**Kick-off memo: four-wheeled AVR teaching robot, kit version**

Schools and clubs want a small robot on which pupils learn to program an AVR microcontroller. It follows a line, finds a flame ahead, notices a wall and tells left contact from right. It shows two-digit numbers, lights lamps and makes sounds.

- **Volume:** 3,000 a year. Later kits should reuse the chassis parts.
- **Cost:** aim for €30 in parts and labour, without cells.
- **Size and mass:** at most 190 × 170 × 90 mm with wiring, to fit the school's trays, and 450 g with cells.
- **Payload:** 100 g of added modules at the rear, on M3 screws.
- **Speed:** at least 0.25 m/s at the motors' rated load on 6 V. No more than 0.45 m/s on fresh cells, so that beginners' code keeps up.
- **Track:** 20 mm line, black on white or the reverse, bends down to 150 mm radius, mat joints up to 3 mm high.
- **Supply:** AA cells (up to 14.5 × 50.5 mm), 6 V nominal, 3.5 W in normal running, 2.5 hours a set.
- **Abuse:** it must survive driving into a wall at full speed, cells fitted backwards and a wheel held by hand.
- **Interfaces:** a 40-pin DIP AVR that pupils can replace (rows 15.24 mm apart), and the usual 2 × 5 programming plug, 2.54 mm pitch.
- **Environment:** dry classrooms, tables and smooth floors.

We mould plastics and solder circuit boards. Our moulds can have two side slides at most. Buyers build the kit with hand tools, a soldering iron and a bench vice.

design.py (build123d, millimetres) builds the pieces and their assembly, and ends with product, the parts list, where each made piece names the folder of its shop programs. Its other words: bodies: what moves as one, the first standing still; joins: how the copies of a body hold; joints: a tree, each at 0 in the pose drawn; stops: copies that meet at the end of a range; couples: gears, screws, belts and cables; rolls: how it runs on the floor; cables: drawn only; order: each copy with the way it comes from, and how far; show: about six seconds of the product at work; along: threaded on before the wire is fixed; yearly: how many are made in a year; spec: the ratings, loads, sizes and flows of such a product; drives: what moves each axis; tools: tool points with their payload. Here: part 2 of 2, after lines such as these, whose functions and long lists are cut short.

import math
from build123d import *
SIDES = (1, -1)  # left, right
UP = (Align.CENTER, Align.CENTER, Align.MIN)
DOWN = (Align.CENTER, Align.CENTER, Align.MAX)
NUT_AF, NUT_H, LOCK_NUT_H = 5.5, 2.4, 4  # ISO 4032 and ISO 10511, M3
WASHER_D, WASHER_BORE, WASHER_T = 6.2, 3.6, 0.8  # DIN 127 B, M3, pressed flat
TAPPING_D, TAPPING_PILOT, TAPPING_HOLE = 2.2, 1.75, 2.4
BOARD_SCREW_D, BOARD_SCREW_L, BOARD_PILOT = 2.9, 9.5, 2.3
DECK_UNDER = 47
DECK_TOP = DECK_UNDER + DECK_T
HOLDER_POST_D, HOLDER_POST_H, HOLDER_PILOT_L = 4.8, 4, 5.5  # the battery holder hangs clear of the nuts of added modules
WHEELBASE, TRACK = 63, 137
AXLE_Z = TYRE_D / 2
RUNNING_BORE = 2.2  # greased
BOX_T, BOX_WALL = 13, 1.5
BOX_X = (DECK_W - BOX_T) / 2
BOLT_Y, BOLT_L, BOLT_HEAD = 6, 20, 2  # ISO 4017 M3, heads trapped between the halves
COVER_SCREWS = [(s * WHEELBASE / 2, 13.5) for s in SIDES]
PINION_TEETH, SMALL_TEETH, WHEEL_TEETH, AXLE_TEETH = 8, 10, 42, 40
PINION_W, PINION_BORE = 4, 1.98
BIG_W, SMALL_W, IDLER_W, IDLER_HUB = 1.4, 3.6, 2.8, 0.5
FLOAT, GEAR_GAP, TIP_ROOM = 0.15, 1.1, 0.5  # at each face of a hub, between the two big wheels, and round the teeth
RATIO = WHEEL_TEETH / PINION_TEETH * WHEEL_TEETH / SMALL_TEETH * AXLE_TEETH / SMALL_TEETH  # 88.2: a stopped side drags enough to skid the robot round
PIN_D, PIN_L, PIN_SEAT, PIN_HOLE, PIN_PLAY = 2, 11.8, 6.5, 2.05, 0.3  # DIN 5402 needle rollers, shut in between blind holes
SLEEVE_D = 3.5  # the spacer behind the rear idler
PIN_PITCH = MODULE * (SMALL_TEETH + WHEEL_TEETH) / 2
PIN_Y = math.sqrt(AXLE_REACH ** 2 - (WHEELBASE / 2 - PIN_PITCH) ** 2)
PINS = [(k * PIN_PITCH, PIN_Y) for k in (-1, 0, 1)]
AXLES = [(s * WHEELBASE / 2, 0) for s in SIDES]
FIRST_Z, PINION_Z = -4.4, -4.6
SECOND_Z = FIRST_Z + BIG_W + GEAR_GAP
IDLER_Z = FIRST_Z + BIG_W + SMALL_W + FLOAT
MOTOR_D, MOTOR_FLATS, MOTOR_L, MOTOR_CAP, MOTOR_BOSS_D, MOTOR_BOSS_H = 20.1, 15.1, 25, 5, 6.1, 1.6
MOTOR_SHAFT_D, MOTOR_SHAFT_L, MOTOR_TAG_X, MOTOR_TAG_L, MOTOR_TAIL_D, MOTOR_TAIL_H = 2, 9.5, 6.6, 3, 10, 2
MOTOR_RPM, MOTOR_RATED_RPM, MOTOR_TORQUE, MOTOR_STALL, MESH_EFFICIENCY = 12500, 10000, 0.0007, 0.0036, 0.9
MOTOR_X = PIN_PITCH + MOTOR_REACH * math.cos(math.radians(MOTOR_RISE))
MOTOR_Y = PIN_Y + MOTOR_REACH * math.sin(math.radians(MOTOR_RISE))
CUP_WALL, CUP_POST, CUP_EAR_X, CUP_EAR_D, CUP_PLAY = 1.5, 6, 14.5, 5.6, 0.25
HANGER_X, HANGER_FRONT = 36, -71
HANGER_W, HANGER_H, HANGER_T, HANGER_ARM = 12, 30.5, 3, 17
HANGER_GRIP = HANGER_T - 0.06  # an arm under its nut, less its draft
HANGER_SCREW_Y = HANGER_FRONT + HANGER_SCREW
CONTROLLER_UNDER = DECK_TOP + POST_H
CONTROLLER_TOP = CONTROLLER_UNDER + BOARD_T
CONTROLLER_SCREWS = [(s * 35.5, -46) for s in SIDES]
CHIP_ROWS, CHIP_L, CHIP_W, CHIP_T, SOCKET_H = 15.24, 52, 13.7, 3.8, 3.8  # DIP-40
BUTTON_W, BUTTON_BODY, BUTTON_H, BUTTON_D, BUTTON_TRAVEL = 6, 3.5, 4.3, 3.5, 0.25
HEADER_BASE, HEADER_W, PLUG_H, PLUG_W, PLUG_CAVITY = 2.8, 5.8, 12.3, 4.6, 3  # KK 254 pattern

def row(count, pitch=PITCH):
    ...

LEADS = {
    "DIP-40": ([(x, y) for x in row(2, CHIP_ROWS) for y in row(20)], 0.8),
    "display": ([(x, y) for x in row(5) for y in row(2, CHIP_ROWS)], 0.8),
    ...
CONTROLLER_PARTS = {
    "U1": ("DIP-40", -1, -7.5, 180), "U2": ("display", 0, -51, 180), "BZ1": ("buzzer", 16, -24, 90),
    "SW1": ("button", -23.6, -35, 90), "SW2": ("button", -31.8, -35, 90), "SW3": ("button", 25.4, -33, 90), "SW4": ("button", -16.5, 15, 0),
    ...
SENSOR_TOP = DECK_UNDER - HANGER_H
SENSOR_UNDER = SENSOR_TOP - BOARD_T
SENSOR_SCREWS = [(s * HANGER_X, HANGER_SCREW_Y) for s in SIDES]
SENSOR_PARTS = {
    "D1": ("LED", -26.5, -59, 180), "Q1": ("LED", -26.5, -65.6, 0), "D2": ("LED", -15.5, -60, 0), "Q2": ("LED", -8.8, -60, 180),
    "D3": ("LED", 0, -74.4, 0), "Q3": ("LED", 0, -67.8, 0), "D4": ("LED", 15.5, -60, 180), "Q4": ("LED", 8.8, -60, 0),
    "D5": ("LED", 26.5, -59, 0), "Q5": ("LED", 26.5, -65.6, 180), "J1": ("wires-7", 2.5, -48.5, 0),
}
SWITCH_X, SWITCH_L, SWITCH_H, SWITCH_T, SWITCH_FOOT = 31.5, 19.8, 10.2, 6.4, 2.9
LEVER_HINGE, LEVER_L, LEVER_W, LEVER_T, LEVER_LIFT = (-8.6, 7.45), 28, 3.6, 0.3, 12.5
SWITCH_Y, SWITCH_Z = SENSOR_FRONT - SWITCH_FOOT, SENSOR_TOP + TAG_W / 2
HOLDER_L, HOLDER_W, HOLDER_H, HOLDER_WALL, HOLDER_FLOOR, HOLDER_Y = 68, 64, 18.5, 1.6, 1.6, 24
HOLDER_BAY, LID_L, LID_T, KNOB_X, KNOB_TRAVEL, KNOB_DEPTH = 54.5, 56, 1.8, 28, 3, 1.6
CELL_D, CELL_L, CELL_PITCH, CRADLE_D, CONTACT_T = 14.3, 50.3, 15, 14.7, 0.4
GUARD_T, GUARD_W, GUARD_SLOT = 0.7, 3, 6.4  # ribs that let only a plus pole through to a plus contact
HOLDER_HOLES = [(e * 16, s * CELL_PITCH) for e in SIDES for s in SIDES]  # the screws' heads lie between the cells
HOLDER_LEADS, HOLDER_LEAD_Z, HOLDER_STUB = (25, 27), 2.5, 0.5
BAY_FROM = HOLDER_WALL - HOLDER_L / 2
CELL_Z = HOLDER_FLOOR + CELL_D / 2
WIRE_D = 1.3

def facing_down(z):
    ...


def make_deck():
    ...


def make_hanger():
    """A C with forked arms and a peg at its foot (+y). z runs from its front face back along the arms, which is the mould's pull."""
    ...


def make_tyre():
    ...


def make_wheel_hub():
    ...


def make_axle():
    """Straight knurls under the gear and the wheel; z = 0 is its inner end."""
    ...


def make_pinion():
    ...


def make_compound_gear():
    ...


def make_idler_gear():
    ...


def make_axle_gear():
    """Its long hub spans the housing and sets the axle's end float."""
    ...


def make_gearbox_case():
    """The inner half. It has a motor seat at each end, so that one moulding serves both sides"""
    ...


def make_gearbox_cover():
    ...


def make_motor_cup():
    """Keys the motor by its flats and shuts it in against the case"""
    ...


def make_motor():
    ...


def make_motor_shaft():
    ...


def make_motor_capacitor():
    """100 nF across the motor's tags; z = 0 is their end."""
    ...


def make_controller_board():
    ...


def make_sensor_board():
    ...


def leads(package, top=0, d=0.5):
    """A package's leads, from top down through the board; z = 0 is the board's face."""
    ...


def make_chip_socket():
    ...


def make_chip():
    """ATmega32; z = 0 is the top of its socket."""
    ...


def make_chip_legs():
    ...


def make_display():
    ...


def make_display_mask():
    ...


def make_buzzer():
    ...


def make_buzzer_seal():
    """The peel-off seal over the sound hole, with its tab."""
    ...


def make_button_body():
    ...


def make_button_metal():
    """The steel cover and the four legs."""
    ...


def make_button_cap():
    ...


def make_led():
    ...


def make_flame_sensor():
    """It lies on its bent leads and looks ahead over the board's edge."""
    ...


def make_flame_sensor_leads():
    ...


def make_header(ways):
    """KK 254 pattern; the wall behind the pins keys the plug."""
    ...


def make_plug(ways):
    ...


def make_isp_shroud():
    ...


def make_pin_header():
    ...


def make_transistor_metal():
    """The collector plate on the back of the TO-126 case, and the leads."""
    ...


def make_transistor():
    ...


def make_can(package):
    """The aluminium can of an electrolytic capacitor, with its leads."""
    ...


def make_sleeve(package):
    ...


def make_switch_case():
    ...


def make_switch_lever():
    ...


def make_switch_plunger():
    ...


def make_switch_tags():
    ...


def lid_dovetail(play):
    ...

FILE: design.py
def make_holder_case():
    with BuildPart() as case:
        Box(HOLDER_L, HOLDER_W, HOLDER_H, align=UP)
        fillet(case.edges().filter_by(Axis.Z), 1.5)
        with Locations((BAY_FROM, 0, HOLDER_FLOOR)):
            Box(HOLDER_BAY, 4 * CELL_PITCH, HOLDER_H, align=(Align.MIN, Align.CENTER, Align.MIN), mode=Mode.SUBTRACT)
        with BuildSketch(Plane.YZ.offset(BAY_FROM + HOLDER_BAY / 2)):  # the cradle of the cells
            Rectangle(HOLDER_W, CELL_Z + 3, align=(Align.CENTER, Align.MIN))
            with Locations(*[(y, CELL_Z) for y in row(4, CELL_PITCH)]):
                Circle(CRADLE_D / 2, mode=Mode.SUBTRACT)
        extrude(amount=4, both=True)
        with Locations((KNOB_X, 0, HOLDER_FLOOR)):  # the switch's room
            Box(8, 4 * CELL_PITCH, HOLDER_H - HOLDER_FLOOR - KNOB_DEPTH, align=UP, mode=Mode.SUBTRACT)
        with Locations((KNOB_X, 0, HOLDER_H)):
            Box(3.6, 4.8 + KNOB_TRAVEL, KNOB_DEPTH, align=DOWN, mode=Mode.SUBTRACT)
        for k, y in enumerate(row(4, CELL_PITCH)):  # the ribs beside each plus contact
            x = BAY_FROM + CONTACT_T + GUARD_T / 2 if k % 2 else BAY_FROM + HOLDER_BAY - CONTACT_T - GUARD_T / 2
            with Locations(*[(x, y + s * (GUARD_SLOT + GUARD_W) / 2, HOLDER_FLOOR) for s in SIDES]):
                Box(GUARD_T, GUARD_W, HOLDER_H - HOLDER_FLOOR - LID_T - 0.1, align=UP)
        add(lid_dovetail(0), mode=Mode.SUBTRACT)
        with Locations(*HOLDER_HOLES):
            Cylinder(TAPPING_HOLE / 2 + 0.1, HOLDER_FLOOR, align=UP, mode=Mode.SUBTRACT)
    return case.part


def make_holder_contacts():
    """Springs at the cells' minus ends, plates that join them in series, and the ends of the two leads."""
    spring, height = HOLDER_BAY - CELL_L - 2 * CONTACT_T, HOLDER_H - HOLDER_FLOOR - LID_T - 0.1
    lanes = row(4, CELL_PITCH)
    near, far = BAY_FROM + CONTACT_T / 2, BAY_FROM + HOLDER_BAY - CONTACT_T / 2
    with BuildPart() as contacts:
        with Locations((near, CELL_PITCH, HOLDER_FLOOR), (near, -CELL_PITCH, HOLDER_FLOOR), (far, 0, HOLDER_FLOOR)):
            Box(CONTACT_T, CELL_PITCH + 10, height, align=UP)
        with Locations((far, lanes[0], HOLDER_FLOOR), (far, lanes[3], HOLDER_FLOOR)):
            Box(CONTACT_T, CELL_PITCH - 0.1, height, align=UP)
        for k, y in enumerate(lanes):
            x, way = (far, -1) if k % 2 else (near, 1)
            with Locations(Plane((x + way * CONTACT_T / 2, y, CELL_Z), z_dir=(way, 0, 0))):
                Cone(4, 2.5, spring, align=UP)
                Cone(3.5, 2, spring, align=UP, mode=Mode.SUBTRACT)
        with Locations(*[Location((HOLDER_L / 2, y, HOLDER_LEAD_Z), (0, 90, 0)) for y in HOLDER_LEADS]):
            Cylinder(WIRE_D / 2, HOLDER_STUB, align=UP)
    return contacts.part


def make_holder_lid():
    with BuildPart() as lid:
        add(lid_dovetail(0.1))
        with Locations(*[(x + 10 - HOLDER_L / 2, 0, HOLDER_H) for x in row(5, 2)]):  # grip for the thumb
            Box(0.8, 25, 1, mode=Mode.SUBTRACT)
    return lid.part


def make_holder_knob():
    with BuildPart() as knob:
        with Locations((KNOB_X, KNOB_TRAVEL / 2, HOLDER_H)):
            Box(3.4, 4.8, 2 * KNOB_DEPTH + 0.2)
            with Locations((0, 0, -KNOB_DEPTH - 0.1)):  # the slider under the wall, and its foot on the floor
                Box(6, 8, 1.2, align=DOWN)
                Box(2, 3, HOLDER_H - HOLDER_FLOOR - KNOB_DEPTH - 0.2, align=DOWN)
    return knob.part


def make_cell():
    with BuildPart() as cell:
        Cylinder(CELL_D / 2, CELL_L - 1.2, align=UP)
        chamfer(cell.edges().filter_by(GeomType.CIRCLE), 0.4)
        Cylinder(2.55, CELL_L, align=UP)
    return cell.part


# ---------------------------------------------------------------- Fasteners

def make_pan_screw(d, length, head_d, head_h, point):
    with BuildPart() as screw:
        Cylinder(head_d / 2, head_h, align=UP)
        fillet(screw.edges().group_by(Axis.Z)[-1], head_h / 2)
        Cylinder(d / 2, length - point, align=DOWN)
        with Locations((0, 0, point - length)):
            Cone(max(d / 2 - point, 0.2), d / 2, point, align=DOWN)
        with BuildSketch(facing_down(head_h)):  # cross recess
            Rectangle(0.55 * head_d, 0.14 * head_d)
            Rectangle(0.14 * head_d, 0.55 * head_d)
        extrude(amount=-0.6 * head_h, dir=(0, 0, 1), mode=Mode.SUBTRACT)
    return screw.part


def hexagon(height):
    with BuildPart() as prism:
        with BuildSketch():
            RegularPolygon(NUT_AF / 2, 6, major_radius=False)
        extrude(amount=height)
        with BuildSketch(Plane.XZ):
            Polygon((0, 0), (NUT_AF / 2, 0), (3.3, 0.35), (3.3, height - 0.35), (NUT_AF / 2, height), (0, height), align=None)
        revolve(axis=Axis.Z, mode=Mode.INTERSECT)
    return prism.part


def make_nut():
    with BuildPart() as nut:
        add(hexagon(NUT_H))
        Cylinder(1.5, NUT_H, align=UP, mode=Mode.SUBTRACT)
    return nut.part


def make_lock_nut():
    with BuildPart() as nut:
        add(hexagon(NUT_H))
        Cylinder(2.6, LOCK_NUT_H, align=UP)  # the collar round the nylon ring
        fillet(nut.edges().group_by(Axis.Z)[-1], 0.4)
        Cylinder(1.5, LOCK_NUT_H, align=UP, mode=Mode.SUBTRACT)
    return nut.part


def make_spring_washer():
    with BuildPart() as washer:
        Cylinder(WASHER_D / 2, WASHER_T, align=UP)
        Cylinder(WASHER_BORE / 2, WASHER_T, align=UP, mode=Mode.SUBTRACT)
        with Locations(Location((WASHER_D / 2, 0, WASHER_T / 2), (30, 0, 0))):  # the split
            Box(WASHER_D / 2, 0.25, 4 * WASHER_T, mode=Mode.SUBTRACT)
    return washer.part


def make_gearbox_bolt():
    with BuildPart() as bolt:
        add(hexagon(BOLT_HEAD))
        Cylinder(1.5, BOLT_L, align=DOWN)
        chamfer(bolt.edges().group_by(Axis.Z)[0], 0.35)
    return bolt.part


def make_gear_pin():
    with BuildPart() as pin:
        Cylinder(PIN_D / 2, PIN_L, align=UP)
        chamfer(pin.edges().filter_by(GeomType.CIRCLE), 0.2)
    return pin.part


def make_idler_spacer():
    with BuildPart() as spacer:
        Cylinder(SLEEVE_D / 2, BIG_W + SMALL_W, align=UP)
        chamfer(spacer.edges().filter_by(GeomType.CIRCLE), 0.1)
        Cylinder(RUNNING_BORE / 2, BIG_W + SMALL_W, align=UP, mode=Mode.SUBTRACT)
    return spacer.part


# ---------------------------------------------------------------- Places

FLIP = Rot(0, 180, 0)
ENDS = (1, -1)  # front, rear
HOLDER = Plane((0, HOLDER_Y, DECK_UNDER - HOLDER_POST_H), x_dir=(0, -1, 0), z_dir=(0, 0, -1)).location


def gearbox(side, x=0, y=0, z=0, turn=0):
    """A place in that side's gearbox: x toward the robot's front, y above the axles, z from the seam outward."""
    return Plane((side * BOX_X, 0, AXLE_Z), x_dir=(0, side, 0), z_dir=(side, 0, 0)).location * Pos(-side * x, y, z) * Rot(0, 0, turn)


def gear_train(side):
    """The place of each gear, turned so that its teeth meet the gaps of its neighbour."""
    axle, idler = WHEELBASE / 2, PIN_PITCH

    def mesh(gear, teeth, x, y, own_teeth):
        line = math.degrees(math.atan2(y - gear[1], -side * (x - gear[0])))
        return x, y, line + 180 + 180 / own_teeth - (gear[2] - line) * teeth / own_teeth

    front_axle = (axle, 0, 0)
    front_idler = mesh(front_axle, AXLE_TEETH, idler, PIN_Y, WHEEL_TEETH)
    second = mesh(front_idler, WHEEL_TEETH, 0, PIN_Y, SMALL_TEETH)
    rear_idler = mesh(second, SMALL_TEETH, -idler, PIN_Y, WHEEL_TEETH)
    rear_axle = mesh(rear_idler, WHEEL_TEETH, -axle, 0, AXLE_TEETH)
    first = mesh(second, WHEEL_TEETH, idler, PIN_Y, SMALL_TEETH)
    pinion = mesh(first, WHEEL_TEETH, MOTOR_X, MOTOR_Y, PINION_TEETH)

    def place(gear, z):
        return gearbox(side, gear[0], gear[1], z, gear[2])

    return {"axle gears": [place(g, IDLER_Z + IDLER_W) * FLIP * Rot(0, 0, 180) for g in (front_axle, rear_axle)],
            "idlers": [place(g, IDLER_Z) for g in (front_idler, rear_idler)],
            "compounds": [place(first, FIRST_Z), place(second, SECOND_Z)], "pinion": place(pinion, PINION_Z + PINION_W) * FLIP * Rot(0, 0, 180)}


def wheel(side, end, turn=0):
    return gearbox(side, end * WHEELBASE / 2, 0, TRACK / 2 - BOX_X, turn)


def motor_place(side, x=0, z=0):
    return gearbox(side, MOTOR_X + x, MOTOR_Y, z - BOX_T / 2)


def on_controller(ref, z=0):
    _, x, y, angle = CONTROLLER_PARTS[ref]
    return Location((x, y, CONTROLLER_TOP + z), (0, 0, angle))


def on_sensor_board(ref):
    _, x, y, angle = SENSOR_PARTS[ref]
    return Location((x, y, SENSOR_UNDER), (0, 180, angle))


def switch_place(side):
    return Plane((side * SWITCH_X, SWITCH_Y, SWITCH_Z), x_dir=(side, 0, 0), z_dir=(0, 0, -side)).location


def cell_place(k):
    x, way = (BAY_FROM + CONTACT_T + CELL_L, -1) if k % 2 else (BAY_FROM + HOLDER_BAY - CONTACT_T - CELL_L, 1)
    return HOLDER * Plane((x, row(4, CELL_PITCH)[k], CELL_Z), z_dir=(way, 0, 0)).location


if __name__ == "__main__":
    trains = [gear_train(s) for s in SIDES]
    case, cover, cup, pinion = make_gearbox_case(), make_gearbox_cover(), make_motor_cup(), make_pinion()
    compound, idler, axle_gear, axle = make_compound_gear(), make_idler_gear(), make_axle_gear(), make_axle()
    hub, tyre, hanger, led, nut = make_wheel_hub(), make_tyre(), make_hanger(), make_led(), make_nut()
    pin, bolt, lock_nut = make_gear_pin(), make_gearbox_bolt(), make_lock_nut()
    cover_screw, short_screw = make_pan_screw(TAPPING_D, 12, 4.2, 1.8, 1.7), make_pan_screw(TAPPING_D, 6.5, 4.2, 1.8, 1.7)
    sensor_screw, hanger_screw = [make_pan_screw(3, length, 5.6, 2.4, 0.35) for length in (10, 12)]
    board_screw = make_pan_screw(BOARD_SCREW_D, BOARD_SCREW_L, 5.5, 2.4, 2.3)
    buttons, plugs = ("SW1", "SW2", "SW3", "SW4"), ("J3", "J4", "J5")
    assembly = Compound(children=[
        Pos(0, 0, DECK_UNDER) * make_deck(),  # Deck-1
        *[gearbox(s) * FLIP * case for s in SIDES],  # Gearbox case
        *[gearbox(s) * cover for s in SIDES],  # Gearbox cover
        *[gearbox(s, x, y, BOX_T / 2) * cover_screw for s in SIDES for x, y in COVER_SCREWS],  # Cover screw
        *[gearbox(s, x, y, -PIN_SEAT) * pin for s in SIDES for x, y in PINS],  # Gear pin
        *[gearbox(s, *PINS[0], FIRST_Z - FLOAT) * make_idler_spacer() for s in SIDES],  # Idler spacer
        *[place * compound for train in trains for place in train["compounds"]],  # Compound gear
        *[place * idler for train in trains for place in train["idlers"]],  # Idler gear
        *[place * axle_gear for train in trains for place in train["axle gears"]],  # Axle gear
        *[train["pinion"] * pinion for train in trains],  # Pinion
        *[gearbox(s, e * WHEELBASE / 2, 0, -BOX_T / 2) * axle for s in SIDES for e in ENDS],  # Axle
        *[wheel(s, e, 15) * hub for s in SIDES for e in ENDS],  # Wheel hub
        *[wheel(s, e, 90) * tyre for s in SIDES for e in ENDS],  # Tyre
        *[motor_place(s) * make_motor() for s in SIDES],  # Motor
        *[motor_place(s) * make_motor_shaft() for s in SIDES],  # Motor shaft
        *[motor_place(s, 0, -MOTOR_L - MOTOR_TAG_L) * Rot(0, 0, 180) * make_motor_capacitor() for s in SIDES],  # Motor capacitor
        *[motor_place(s, 0, -CUP_POST) * FLIP * cup for s in SIDES],  # Motor cup
        *[motor_place(s, e * CUP_EAR_X, -CUP_POST - CUP_WALL) * FLIP * short_screw for s in SIDES for e in ENDS],  # Cup screw
        *[Location((s * BOX_X, -e * BOLT_Y, DECK_UNDER - BOX_WALL), (180, 0, 0)) * bolt for s in SIDES for e in ENDS],  # Gearbox bolt
        *[Pos(s * BOX_X, -e * BOLT_Y, DECK_TOP) * nut for s in SIDES for e in ENDS],  # Nut
        *[Location((s * HANGER_X, HANGER_FRONT, DECK_UNDER - HANGER_H / 2), (-90, 0, 0)) * hanger for s in SIDES],  # Hanger
        *[Pos(s * HANGER_X, HANGER_SCREW_Y, DECK_TOP) * hanger_screw for s in SIDES],  # Hanger screw
        *[Pos(s * HANGER_X, HANGER_SCREW_Y, DECK_UNDER - HANGER_GRIP) * FLIP * lock_nut for s in SIDES],  # Lock nut
        *[Pos(x, y, SENSOR_UNDER) * FLIP * make_spring_washer() for x, y in SENSOR_SCREWS],  # Spring washer
        *[Pos(x, y, SENSOR_UNDER - WASHER_T) * FLIP * sensor_screw for x, y in SENSOR_SCREWS],  # Sensor screw
        *[Pos(x, y, SENSOR_TOP + HANGER_GRIP) * nut for x, y in SENSOR_SCREWS],  # Nut
        Pos(0, 0, CONTROLLER_UNDER) * make_controller_board(),  # Controller board-1
        *[Pos(x, y, CONTROLLER_TOP) * board_screw for x, y in CONTROLLER_SCREWS],  # Board screw
        on_controller("U1") * make_chip_socket(),  # Chip socket-1
        on_controller("U1", SOCKET_H) * make_chip(),  # Microcontroller-1
        on_controller("U1", SOCKET_H) * make_chip_legs(),  # Microcontroller legs-1
        on_controller("U2") * make_display(),  # Display-1
        on_controller("U2") * make_display_mask(),  # Display mask-1
        on_controller("BZ1") * make_buzzer(),  # Buzzer-1
        on_controller("BZ1") * make_buzzer_seal(),  # Buzzer seal-1
        *[on_controller(ref) * make_button_body() for ref in buttons],  # Button body
        *[on_controller(ref) * make_button_metal() for ref in buttons],  # Button terminals
        *[on_controller(ref) * make_button_cap() for ref in buttons],  # Button
        on_controller("D1") * led,  # Red LED-1
        on_controller("D2") * led,  # Green LED-1
        on_controller("D3") * led,  # Yellow LED-1
        *[on_controller(ref) * make_flame_sensor() for ref in ("Q4", "Q5")],  # Flame sensor
        *[on_controller(ref) * make_flame_sensor_leads() for ref in ("Q4", "Q5")],  # Flame sensor leads
        on_controller("J1") * make_isp_shroud(),  # Programming header-1
        on_controller("J1") * leads("IDC-10", 8, 0.7),  # Programming header pins-1
        on_controller("J6") * make_pin_header(),  # Serial header-1
        on_controller("J6") * leads("pins-6", 8.5, 0.7),  # Serial header pins-1
        on_controller("J2") * make_header(7),  # Sensor header-1
        on_controller("J2", HEADER_BASE) * make_plug(7),  # Sensor plug-1
        *[on_controller(ref) * make_header(2) for ref in plugs],  # Power header
        *[on_controller(ref, HEADER_BASE) * make_plug(2) for ref in plugs],  # Power plug
        *[on_controller(ref) * make_transistor() for ref in ("Q1", "Q2")],  # Motor transistor
        *[on_controller(ref) * make_transistor_metal() for ref in ("Q1", "Q2")],  # Motor transistor leads
        on_controller("C1") * make_can("can-10"),  # Bulk capacitor-1
        on_controller("C1") * make_sleeve("can-10"),  # Bulk capacitor sleeve-1
        on_controller("C5") * make_can("can-6.3"),  # Logic capacitor-1
        on_controller("C5") * make_sleeve("can-6.3"),  # Logic capacitor sleeve-1
        on_controller("C4") * make_can("can-4"),  # Buzzer capacitor-1
        on_controller("C4") * make_sleeve("can-4"),  # Buzzer capacitor sleeve-1
        Pos(0, 0, SENSOR_TOP) * FLIP * make_sensor_board(),  # Sensor board-1
        *[on_sensor_board(f"D{k}") * led for k in range(1, 6)],  # Infrared emitter
        *[on_sensor_board(f"Q{k}") * led for k in range(1, 6)],  # Line sensor
        *[switch_place(s) * make_switch_case() for s in SIDES],  # Bumper switch
        *[switch_place(s) * make_switch_tags() for s in SIDES],  # Bumper switch terminals
        *[switch_place(s) * make_switch_lever() for s in SIDES],  # Bumper lever
        *[switch_place(s) * make_switch_plunger() for s in SIDES],  # Bumper plunger
        HOLDER * make_holder_case(),  # Battery holder-1
        HOLDER * make_holder_contacts(),  # Battery contacts-1
        HOLDER * make_holder_lid(),  # Battery lid-1
        HOLDER * make_holder_knob(),  # Power switch knob-1
        *[cell_place(k) * make_cell() for k in range(4)],  # Cell
        *[HOLDER * Pos(x, y, HOLDER_FLOOR) * short_screw for x, y in HOLDER_HOLES],  # Holder screw
    ])


# ---------------------------------------------------------------- The product

ORANGE = "#f06a14 plastic"
X, Y, Z = (1, 0, 0), (0, 1, 0), (0, 0, 1)
SIDE_NAMES = {1: "left", -1: "right"}


def copies(name, *numbers):
    return [f"{name}-{n}" for n in numbers]


def moulded(folder, material, finish):
    return {"folder": folder, "material": material, "finish": finish}


def unit(bought, parts):
    """The pieces of one bought unit: name: (material, finish, grams)."""
    return {name: {"bought": bought, "material": material, "finish": finish, "grams": grams} for name, (material, finish, grams) in parts.items()}


def point(place, *offset):
    return [round(v, 3) for v in (place * Pos(*offset or (0, 0, 0))).position]


pieces = {
    "Deck": moulded("deck", "ABS", ORANGE),
    "Hanger": moulded("hanger", "ABS", ORANGE),
    "Gearbox case": moulded("gearbox_case", "ABS", ORANGE),
    "Gearbox cover": moulded("gearbox_cover", "ABS", ORANGE),
    "Motor cup": moulded("motor_cup", "ABS", ORANGE),
    "Wheel hub": moulded("wheel_hub", "ABS", ORANGE),
    "Tyre": moulded("tyre", "TPE", "black rubber"),
    "Pinion": moulded("pinion", "acetal (POM)", "white plastic"),
    "Compound gear": moulded("compound_gear", "acetal (POM)", "white plastic"),
    "Idler gear": moulded("idler_gear", "acetal (POM)", "white plastic"),
    "Axle gear": moulded("axle_gear", "acetal (POM)", "#1f5fae plastic"),
    "Axle": {"folder": "axle", "material": "bolt steel 23MnB4", "finish": "nickel"},
    "Controller board": {"folder": "controller_board", "material": "FR4", "finish": "#a3ab5c plastic"},
    "Sensor board": {"folder": "sensor_board", "material": "FR4", "finish": "#1c6b32 plastic"},
    "Cover screw": {"bought": "TAPPING 2.2x12"},
    "Cup screw": {"bought": "TAPPING 2.2x6.5"},
    "Holder screw": {"bought": "TAPPING 2.2x6.5"},
    "Gearbox bolt": {"bought": "ISO4017 M3x20", "finish": "zinc steel"},
    "Sensor screw": {"bought": "ISO7045 M3x10", "finish": "zinc steel"},
    "Hanger screw": {"bought": "ISO7045 M3x12", "finish": "zinc steel"},
    "Board screw": {"bought": "TAPPING 2.9x9.5", "finish": "zinc steel"},
    "Nut": {"bought": "ISO4032 M3", "finish": "zinc steel"},
    "Lock nut": {"bought": "ISO10511 M3", "finish": "zinc steel"},
    "Cell": {"bought": "CELL AA", "material": "steel", "grams": 23},
    **unit("spring lock washer M3, DIN 127 B, 3.1 x 6.2 x 0.8", {"Spring washer": ("zinc steel", "zinc steel", 0.114)}),
    **unit("needle roller DIN 5402, 2 x 11.8, hardened and ground", {"Gear pin": ("bearing steel 100Cr6", "steel", 0.29)}),
    **unit("round spacer M2 x 5, bore 2.2, outside 3.5, nylon", {"Idler spacer": ("pa6", "natural white nylon", 0.03)}),
    **unit(f"small brushed DC motor 130, 6 V, {MOTOR_RPM} rpm", {"Motor": ("steel", "zinc steel", 16.6), "Motor shaft": ("steel", "steel", 0.27)}),
    **unit("ceramic disc capacitor 100 nF 50 V", {"Motor capacitor": ("ceramic", "#d9622b plastic", 0.15)}),
    **unit("IC socket DIP-40, 15.24 rows", {"Chip socket": ("pbt", "black plastic", 2.6)}),
    **unit("microcontroller ATmega32A-PU, DIP-40", {"Microcontroller": ("epoxy", "#303032 plastic", 5.2), "Microcontroller legs": ("copper", "tin", 0.55)}),
    **unit("two-digit seven-segment LED display 0.56 inch, common cathode", {"Display": ("epoxy", "#e6e2da plastic", 4), "Display mask": ("pet", "#262626 plastic", 0.15)}),
    **unit("magnetic buzzer 12 x 9.5, 3 V 30 mA", {"Buzzer": ("pbt", "black plastic", 1.7), "Buzzer seal": ("pet", "white plastic", 0.02)}),
    **unit("tactile switch 6 x 6 x 4.3 with steel cover, through-hole, 1.6 N", {"Button body": ("pa6", "black plastic", 0.15), "Button terminals": ("brass", "tin", 0.1), "Button": ("pom", "black plastic", 0.03)}),
    **unit("red LED 5 mm, 20 mA", {"Red LED": ("epoxy", "#d0101c plastic", 0.3)}),
    **unit("green LED 5 mm, 20 mA", {"Green LED": ("epoxy", "#12b04e plastic", 0.3)}),
    **unit("yellow LED 5 mm, 20 mA", {"Yellow LED": ("epoxy", "#d8bc0c plastic", 0.3)}),
    **unit("infrared LED 5 mm, 940 nm, 50 mA", {"Infrared emitter": ("epoxy", "clear", 0.3)}),
    **unit("infrared phototransistor SFH300FA, 5 mm, daylight filter", {"Line sensor": ("epoxy", "black plastic", 0.3)}),
    **unit("infrared flame phototransistor SFH300FA, 5 mm, daylight filter, leads bent", {"Flame sensor": ("epoxy", "black plastic", 0.22), "Flame sensor leads": ("copper", "tin", 0.05)}),
    **unit("shrouded header IDC 2 x 5, 2.54 pitch", {"Programming header": ("pbt", "black plastic", 1.1), "Programming header pins": ("brass", "tin", 0.35)}),
    **unit("pin header 2 x 3, 2.54 pitch", {"Serial header": ("pbt", "black plastic", 0.13), "Serial header pins": ("brass", "tin", 0.22)}),
    **unit("polarised header KK 254, 7 ways, 3 A", {"Sensor header": ("pa6", "#e9e2c4 plastic", 0.8)}),
    **unit("crimp plug KK 254, 7 ways, 3 A", {"Sensor plug": ("pa6", "#e9e2c4 plastic", 1.3)}),
    **unit("polarised header KK 254, 2 ways, 3 A", {"Power header": ("pa6", "#efece4 plastic", 0.25)}),
    **unit("crimp plug KK 254, 2 ways, 3 A", {"Power plug": ("pa6", "#efece4 plastic", 0.4)}),
    **unit("NPN transistor BD433, TO-126, 4 A", {"Motor transistor": ("epoxy", "black plastic", 0.4), "Motor transistor leads": ("copper", "tin", 0.2)}),
    **unit("electrolytic capacitor 1000 uF 16 V, 10 x 16", {"Bulk capacitor": ("aluminium", "aluminium", 1.7), "Bulk capacitor sleeve": ("pet", "black plastic", 0.4)}),
    **unit("electrolytic capacitor 220 uF 16 V, 6.3 x 12", {"Logic capacitor": ("aluminium", "aluminium", 0.4), "Logic capacitor sleeve": ("pet", "#50308c plastic", 0.15)}),
    **unit("electrolytic capacitor 10 uF 25 V, 4 x 8", {"Buzzer capacitor": ("aluminium", "aluminium", 0.1), "Buzzer capacitor sleeve": ("pet", "#6f9cc0 plastic", 0.06)}),
    **unit("subminiature microswitch with long lever, 20 x 10, 5 A, solder", {
        "Bumper switch": ("pbt", "black plastic", 1.3), "Bumper switch terminals": ("brass", "tin", 0.15),
        "Bumper lever": ("stainless steel 301", "stainless steel", 0.27), "Bumper plunger": ("pom", "#d42a1e plastic", 0.03)}),
    **unit("battery holder with lid, switch, ribs against reversed cells and four fixing holes 4 x AA, 68 x 64 x 18.5, 6 V 2 Ah", {
        "Battery holder": ("ABS", "black plastic", 25.4), "Battery contacts": ("steel", "nickel", 3.5),
        "Battery lid": ("ABS", "black plastic", 7.4), "Power switch knob": ("pom", "grey plastic", 0.1)}),
}

bodies, joints, couples, drives, stops = {"chassis": ["Deck-1"]}, [], [], [], []
joins, order = [], [{"put": ["Deck-1"]}]
GEAR_GAIN = RATIO * MESH_EFFICIENCY ** 4

for n, side in enumerate(SIDES, 1):
    name, out, inward = SIDE_NAMES[side], [side, 0, 0], [-side, 0, 0]
    front, rear = 2 * n - 1, 2 * n
    pins = copies("Gear pin", 3 * n - 2, 3 * n - 1, 3 * n)
    turning = {
        "front wheel": ([f"{piece}-{front}" for piece in ("Axle", "Axle gear", "Wheel hub", "Tyre")], AXLES[0], 0),
        "rear wheel": ([f"{piece}-{rear}" for piece in ("Axle", "Axle gear", "Wheel hub", "Tyre")], AXLES[1], 0),
        "front idler": ([f"Idler gear-{front}"], PINS[2], IDLER_Z + IDLER_W / 2),
        "rear idler": ([f"Idler gear-{rear}"], PINS[0], IDLER_Z + IDLER_W / 2),
        "first gear": ([f"Compound gear-{front}"], PINS[2], FIRST_Z + BIG_W),
        "second gear": ([f"Compound gear-{rear}"], PINS[1], SECOND_Z + BIG_W),
        "motor": ([f"Motor shaft-{n}", f"Pinion-{n}"], (MOTOR_X, MOTOR_Y), -BOX_T / 2),
    }
    for body, (members, centre, z) in turning.items():
        bodies[f"{name} {body}"] = members
        joints.append({"name": f"{name} {body}", "type": "hinge", "on": "chassis", "moves": f"{name} {body}", "at": point(gearbox(side, *centre, z)), "axis": X})
    for follows, drive, ratio in [("front idler", "front wheel", AXLE_TEETH / WHEEL_TEETH), ("second gear", "front idler", WHEEL_TEETH / SMALL_TEETH),
                                  ("rear idler", "second gear", SMALL_TEETH / WHEEL_TEETH), ("rear wheel", "rear idler", WHEEL_TEETH / AXLE_TEETH),
                                  ("first gear", "second gear", WHEEL_TEETH / SMALL_TEETH), ("motor", "first gear", WHEEL_TEETH / PINION_TEETH)]:
        gears = [next(c for c in turning[body][0] if "gear" in c or "Pinion" in c) for body in (follows, drive)]
        couples.append({"follows": f"{name} {follows}", "drive": f"{name} {drive}", "ratio": -ratio, "between": gears})
    # One transistor a side drives the wheels forward only; they turn back when pushed
    drives.append({"joint": f"{name} front wheel", "by": [f"Motor-{n}", f"Motor shaft-{n}"], "rated": round(MOTOR_TORQUE * GEAR_GAIN, 3),
                   "peak": round(MOTOR_STALL * GEAR_GAIN, 3), "speed": round(6 * MOTOR_RATED_RPM / RATIO), "brake": False})
    bodies[f"{name} bumper"] = [f"Bumper lever-{n}", f"Bumper plunger-{n}"]
    joints.append({"name": f"{name} bumper", "type": "hinge", "on": "chassis", "moves": f"{name} bumper", "at": point(switch_place(side), *LEVER_HINGE, 0),
                   "axis": [0, 0, side], "range": [0, LEVER_LIFT]})
    stops.append({"joint": f"{name} bumper", "at": LEVER_LIFT, "between": [f"Bumper lever-{n}", f"Bumper switch-{n}"]})
    joins += [[f"Pinion-{n}", f"Motor shaft-{n}", "press"], [f"Motor capacitor-{n}", f"Motor-{n}", "solder"]]
    for k in (front, rear):
        joins += [[f"Axle gear-{k}", f"Axle-{k}", "press"], [f"Wheel hub-{k}", f"Axle-{k}", "press"]]
        joins += [[f"Tyre-{k}", f"Wheel hub-{k}", "press"]]  # stretched over the flange into the groove
    order += [
        *[{"group": f"axle {k}", "steps": [{"put": [f"Axle-{k}"]}, {"put": [f"Axle gear-{k}"], "from": inward, "travel": 14}]} for k in (front, rear)],
        *[{"group": f"wheel {k}", "steps": [{"put": [f"Wheel hub-{k}"]}, {"put": [f"Tyre-{k}"], "from": out, "travel": 14}]} for k in (front, rear)],
        {"group": f"{name} motor", "steps": [{"put": [f"Motor-{n}", f"Motor shaft-{n}"]}, {"put": [f"Pinion-{n}"], "from": out, "travel": 10}]},
        {"group": f"{name} gearbox", "steps": [
            {"put": [f"Gearbox case-{n}"]},
            {"put": pins, "from": out, "travel": 10},
            {"put": [f"Compound gear-{front}", f"Idler spacer-{n}"], "from": out, "travel": 12},
            {"put": [f"Compound gear-{rear}"], "from": out, "travel": 12},
            {"put": copies("Idler gear", front, rear), "from": out, "travel": 8},
            *[{"put": [f"@axle {k}"], "from": out, "travel": 14} for k in (front, rear)],
            {"put": copies("Gearbox bolt", front, rear), "from": out, "travel": 8},
            {"put": [f"Gearbox cover-{n}"], "from": out, "travel": 25},
            {"put": copies("Cover screw", front, rear), "from": out, "travel": 14},
            *[{"put": [f"@wheel {k}"], "from": out, "travel": 14} for k in (front, rear)],  # against an anvil at the axle's inner end
            {"put": [f"@{name} motor"], "from": inward, "travel": 18},
            {"put": [f"Motor cup-{n}"], "from": inward, "travel": 25},
            {"put": copies("Cup screw", front, rear), "from": inward, "travel": 25},
            {"put": [f"Motor capacitor-{n}"], "from": inward, "travel": 6}]},
        {"put": [f"@{name} gearbox"], "from": [0, 0, -1], "travel": 22},
        {"put": copies("Nut", front, rear), "from": Z, "travel": 18},
    ]

for n, ref in enumerate(("SW1", "SW2", "SW3", "SW4"), 1):
    name = ("mode", "set", "speed", "reset")[n - 1] + " button"
    bodies[name] = [f"Button-{n}"]
    joints.append({"name": name, "type": "slide", "on": "chassis", "moves": name, "at": point(on_controller(ref, BUTTON_H)), "axis": [0, 0, -1], "range": [0, BUTTON_TRAVEL]})
bodies["battery lid"], bodies["power switch"] = ["Battery lid-1"], ["Power switch knob-1"]
joints += [
    {"name": "battery lid", "type": "slide", "on": "chassis", "moves": "battery lid", "at": point(HOLDER, 0, 0, HOLDER_H), "axis": Y, "range": [0, LID_L], "comes_out": True},
    {"name": "power switch", "type": "slide", "on": "chassis", "moves": "power switch", "at": point(HOLDER, KNOB_X, 0, HOLDER_H), "axis": X, "range": [0, KNOB_TRAVEL]},
]

# What is soldered into each board: the piece that has the leads comes first
controller_units = [
    ["Chip socket-1"], ["Display-1", "Display mask-1"], ["Buzzer-1", "Buzzer seal-1"], ["Red LED-1"], ["Green LED-1"], ["Yellow LED-1"],
    *[[f"Button terminals-{n}", f"Button body-{n}", f"Button-{n}"] for n in (1, 2, 3, 4)],
    *[[f"Flame sensor leads-{n}", f"Flame sensor-{n}"] for n in (1, 2)],
    *[[f"Motor transistor leads-{n}", f"Motor transistor-{n}"] for n in (1, 2)],
    ["Programming header pins-1", "Programming header-1"], ["Serial header pins-1", "Serial header-1"],
    ["Sensor header-1"], *[[c] for c in copies("Power header", 1, 2, 3)],
    *[[f"{kind} capacitor-1", f"{kind} capacitor sleeve-1"] for kind in ("Buzzer", "Logic", "Bulk")]]
line_sensors = copies("Infrared emitter", *range(1, 6)) + copies("Line sensor", *range(1, 6))
bumpers = [[f"Bumper switch terminals-{n}", f"Bumper switch-{n}", f"Bumper lever-{n}", f"Bumper plunger-{n}"] for n in (1, 2)]
joins += [[u[0], "Controller board-1", "solder"] for u in controller_units]
joins += [[c, "Sensor board-1", "solder"] for c in line_sensors + [u[0] for u in bumpers]]
joins += [["Buzzer seal-1", "Buzzer-1", "glue"], ["Serial header pins-1", "Serial header-1", "press"]]
# The chip and the plugs are held by their spring contacts, and pull off by hand
joins += [["Microcontroller legs-1", "Chip socket-1", "press"], ["Sensor plug-1", "Sensor header-1", "press"]]
joins += [[f"Power plug-{n}", f"Power header-{n}", "press"] for n in (1, 2, 3)]
joins += [[cell, "Battery holder-1", "snap"] for cell in copies("Cell", 1, 2, 3, 4)]  # the contact springs and the lid hold them
BELOW = [0, 0, -1]
order += [
    {"put": copies("Hanger", 1, 2), "from": BELOW, "travel": 10},
    {"put": copies("Hanger screw", 1, 2), "from": Z, "travel": 14},
    {"put": copies("Lock nut", 1, 2), "from": BELOW, "travel": 8},
    {"put": ["Battery holder-1", "Battery contacts-1", "Power switch knob-1"], "from": BELOW, "travel": 30},
    {"put": copies("Holder screw", 1, 2, 3, 4), "from": BELOW, "travel": 25},
    {"group": "sensors", "steps": [{"put": ["Sensor board-1"]}, {"put": line_sensors, "from": BELOW, "travel": 6},
                                   *[{"put": u, "from": Z, "travel": 8} for u in bumpers]]},
    {"put": ["@sensors"], "from": BELOW, "travel": 12},
    {"put": copies("Spring washer", 1, 2), "from": BELOW, "travel": 6},
    {"put": copies("Sensor screw", 1, 2), "from": BELOW, "travel": 12},
    {"put": copies("Nut", 5, 6), "from": Z, "travel": 8},  # to 0.1 N m, 15 MPa on the forks: the pegs take the bumps
    # The four plugs come up through the window before the controller covers it
    {"group": "controller", "steps": [{"put": ["Controller board-1"]}, *[{"put": u, "from": Z, "travel": 20} for u in controller_units],
                                      {"put": ["Microcontroller-1", "Microcontroller legs-1"], "from": Z, "travel": 15}]},
    {"put": ["@controller"], "from": Z, "travel": 20},
    {"put": copies("Board screw", 1, 2), "from": Z, "travel": 22},
    {"put": ["Sensor plug-1", *copies("Power plug", 1, 2, 3)], "from": Z, "travel": 15},
    {"put": copies("Cell", 1, 2, 3, 4), "from": BELOW, "travel": 20},
    {"put": ["Battery lid-1"], "from": Y, "travel": LID_L + 2},
]

# Supply rails
#   6 V (6.4 new, 4.4 spent) from four AA cells through the holder's switch, J3 (3 A), the resettable fuse F1 (1.1 A) and Q6, which blocks reversed cells:
#     0.45 A running, 0.65 A with both motors at their rating, 1.5 A as both start.
#   3.3 V, 0.1 A (0.14 at most), from the regulator U3: microcontroller, display, buzzer, LEDs and, through J2, the sensor board.
#     With both motors starting on cells at 1.2 V it keeps 3.1 V; the microcontroller needs 2.7.
# Left motor: transistor Q2 (4 A) from PD5, fuse F3, pink and black leads from J5. Right motor: Q1 from PD4, F2, J4.
#   J3, J4 and J5 all have the black return on pin 1 and plus on pin 2, so swapped motor plugs only exchange left and right.
#   Each fuse holds 0.3 A and trips by 0.6; a motor takes 0.28 A at its rating, and 0.6 to 0.75 A when blocked.
# Five line sensors: inputs PA3 to PA7 through J2's blue, green, orange, yellow and white leads.
# Each bumper shorts the outer line of its side to 0 V; that line's sensor reaches only 1.0 V over white, and 3 V over black, so the two are told apart.
# Two flame sensors: PA0 and PA1, on the board. There is no brake, encoder or stop button; the power switch cuts the drives, and the reset button on top halts them.
LIE = DECK_TOP + WIRE_D / 2 + 0.1  # wires lie on the deck, under the board's clipped leads
PINK, BLACK, RED = "#d43c6e plastic", "black plastic", "#d8281e plastic"
RIGHTWARD, AHEAD = [-1, 0, 0], [0, -1, 0]


def plug_way(ref, k):
    """Where a wire is crimped in a plug, and where it leaves it."""
    x = LEADS[CONTROLLER_PARTS[ref][0]][0][k][0]
    return [(point(on_controller(ref, HEADER_BASE), x, 0, z), Z) for z in (PLUG_H - PLUG_CAVITY, PLUG_H)]


def wire(finish, way):
    return {"d": WIRE_D, "finish": finish, "through": [["chassis", [round(v, 2) for v in at], list(heading)] for at, heading in way]}


cables = []

# Sensor wires from the front of the plug to its rear: colour, height and reach of the loop
for k, (finish, top, reach) in enumerate([("#1850a8 plastic", 76.5, 46), ("#0c9468 plastic", 77, 47.3), ("#ee7038 plastic", 79.5, 45), ("#e8c410 plastic", 76, 48),
                                          ("white plastic", 75.5, 45), (RED, 76.5, 50), (BLACK, 77, 47.5)]):
    start = plug_way("J2", k)
    (x0, y0, _), (_, x1, y1, _) = start[0][0], SENSOR_PARTS["J1"]
    x, y = x1 + row(7)[k], -35 + 1.4 * k
    cables.append(wire(finish, [*start, ((x0 - 10, y0 + 0.3 * (y - y0), top), (-1, (y - y0) / 30, 0)), ((-reach, y0 + 0.85 * (y - y0), 64), (0, (y - y0) / 50, -1)),
                                ((-38, y, LIE), X), ((x - 8, y, LIE), X), ((x, y, 42), BELOW), ((x, y1 + 12, SENSOR_UNDER + 2), BELOW), ((x, y1 + 6, SENSOR_UNDER - 6), AHEAD), ((x, y1, SENSOR_UNDER), Z)]))
# Battery leads
for k, (finish, top, reach) in enumerate([(BLACK, 73.5, 50.5), (RED, 74.5, 53)]):
    start = plug_way("J3", k)
    x0, y0, _ = start[0][0]
    x, y, z = point(HOLDER, HOLDER_L / 2 + HOLDER_STUB, HOLDER_LEADS[1 - k], HOLDER_LEAD_Z)
    cables.append(wire(finish, [*start, (((x0 - reach) / 2, y0, top), RIGHTWARD), ((-reach, y0, 65), BELOW), ((-37, y0 - 0.5, LIE), X),
                                ((x, y, LIE), AHEAD), ((x, y - (LIE - z) / 2, (LIE + z) / 2), BELOW), ((x, y, z), Y)]))
# Motor leads: plug, way, colour, height and reach of the loop, lane between the gearbox bolts, side and tag of the motor.
# The motors face opposite ways, so pink on the front tag of each makes them turn the wheels the same way
for ref, k, finish, top, reach, lane, side, end in [("J5", 1, PINK, 78, 52.5, -2.4, 1, 1), ("J5", 0, BLACK, 79, 54.5, -0.8, 1, -1),
                                                    ("J4", 0, BLACK, 78, 54, 2.4, -1, -1), ("J4", 1, PINK, 74, 55.5, 0.8, -1, 1)]:
    start = plug_way(ref, k)
    x0, y0, _ = start[0][0]
    x, y, z = point(motor_place(side, end * MOTOR_TAG_X, 0.2 - MOTOR_L - MOTOR_TAG_L), 0, 1, 0)
    way = [*start, (((x0 + reach) / 2, y0 + 0.2 * (lane - y0), top), (1, (lane - y0) / 25, 0)), ((reach, y0 + 0.8 * (lane - y0), 65), (0, (lane - y0) / 30, -1)), ((41, lane, LIE), RIGHTWARD)]
    if side > 0:
        way += [((x + 7 + end, y + 8, LIE), (-1, -1, 0))]
    else:
        way += [((12, lane - 12.5, LIE), (-1, -0.2, 0)), ((-4, lane - 15, DECK_UNDER + 1.5), (-1, -0.2, 0)), ((x + 3, y + 4, DECK_UNDER - 1), (-0.6, -1, -0.6))]
    cables.append(wire(finish, [*way, ((x, y, z + 5), BELOW), ((x, y, z), BELOW)]))

product = {
    "name": "Four-wheeled AVR line-following educational robot",
    "yearly": 3000,
    "pieces": pieces,
    "bodies": bodies,
    "joins": joins,
    "joints": joints,
    "stops": stops,
    "couples": couples,
    "drives": drives,
    "tools": [{"on": "Deck-1", "at": [0, 30, DECK_TOP], "payload_kg": 0.1}],
    "rolls": {"along": [0, -1, 0], "wheels": [[f"{SIDE_NAMES[s]} {end} wheel", f"Tyre-{2 * n + k + 1}"] for n, s in enumerate(SIDES) for k, end in enumerate(("front", "rear"))]},
    "cables": cables,
    "order": order,
    "show": [{"move": {"mode button": BUTTON_TRAVEL}, "seconds": 0.3}, {"move": {"mode button": 0}, "light": True, "seconds": 0.3},
             {"move": {"roll": 180}, "seconds": 2.4}, {"move": {"left bumper": LEVER_LIFT, "right bumper": LEVER_LIFT}, "seconds": 0.4},
             {"move": {"left bumper": 0, "right bumper": 0}, "seconds": 0.4},
             {"move": {"speed button": BUTTON_TRAVEL}, "seconds": 0.3}, {"move": {"speed button": 0}, "seconds": 0.3}, {"move": {"roll": 400}, "seconds": 1.6}],
    "spec": {"grams": 390, "volts": 6, "watts": 3.5, "run_hours": 2.5},
}
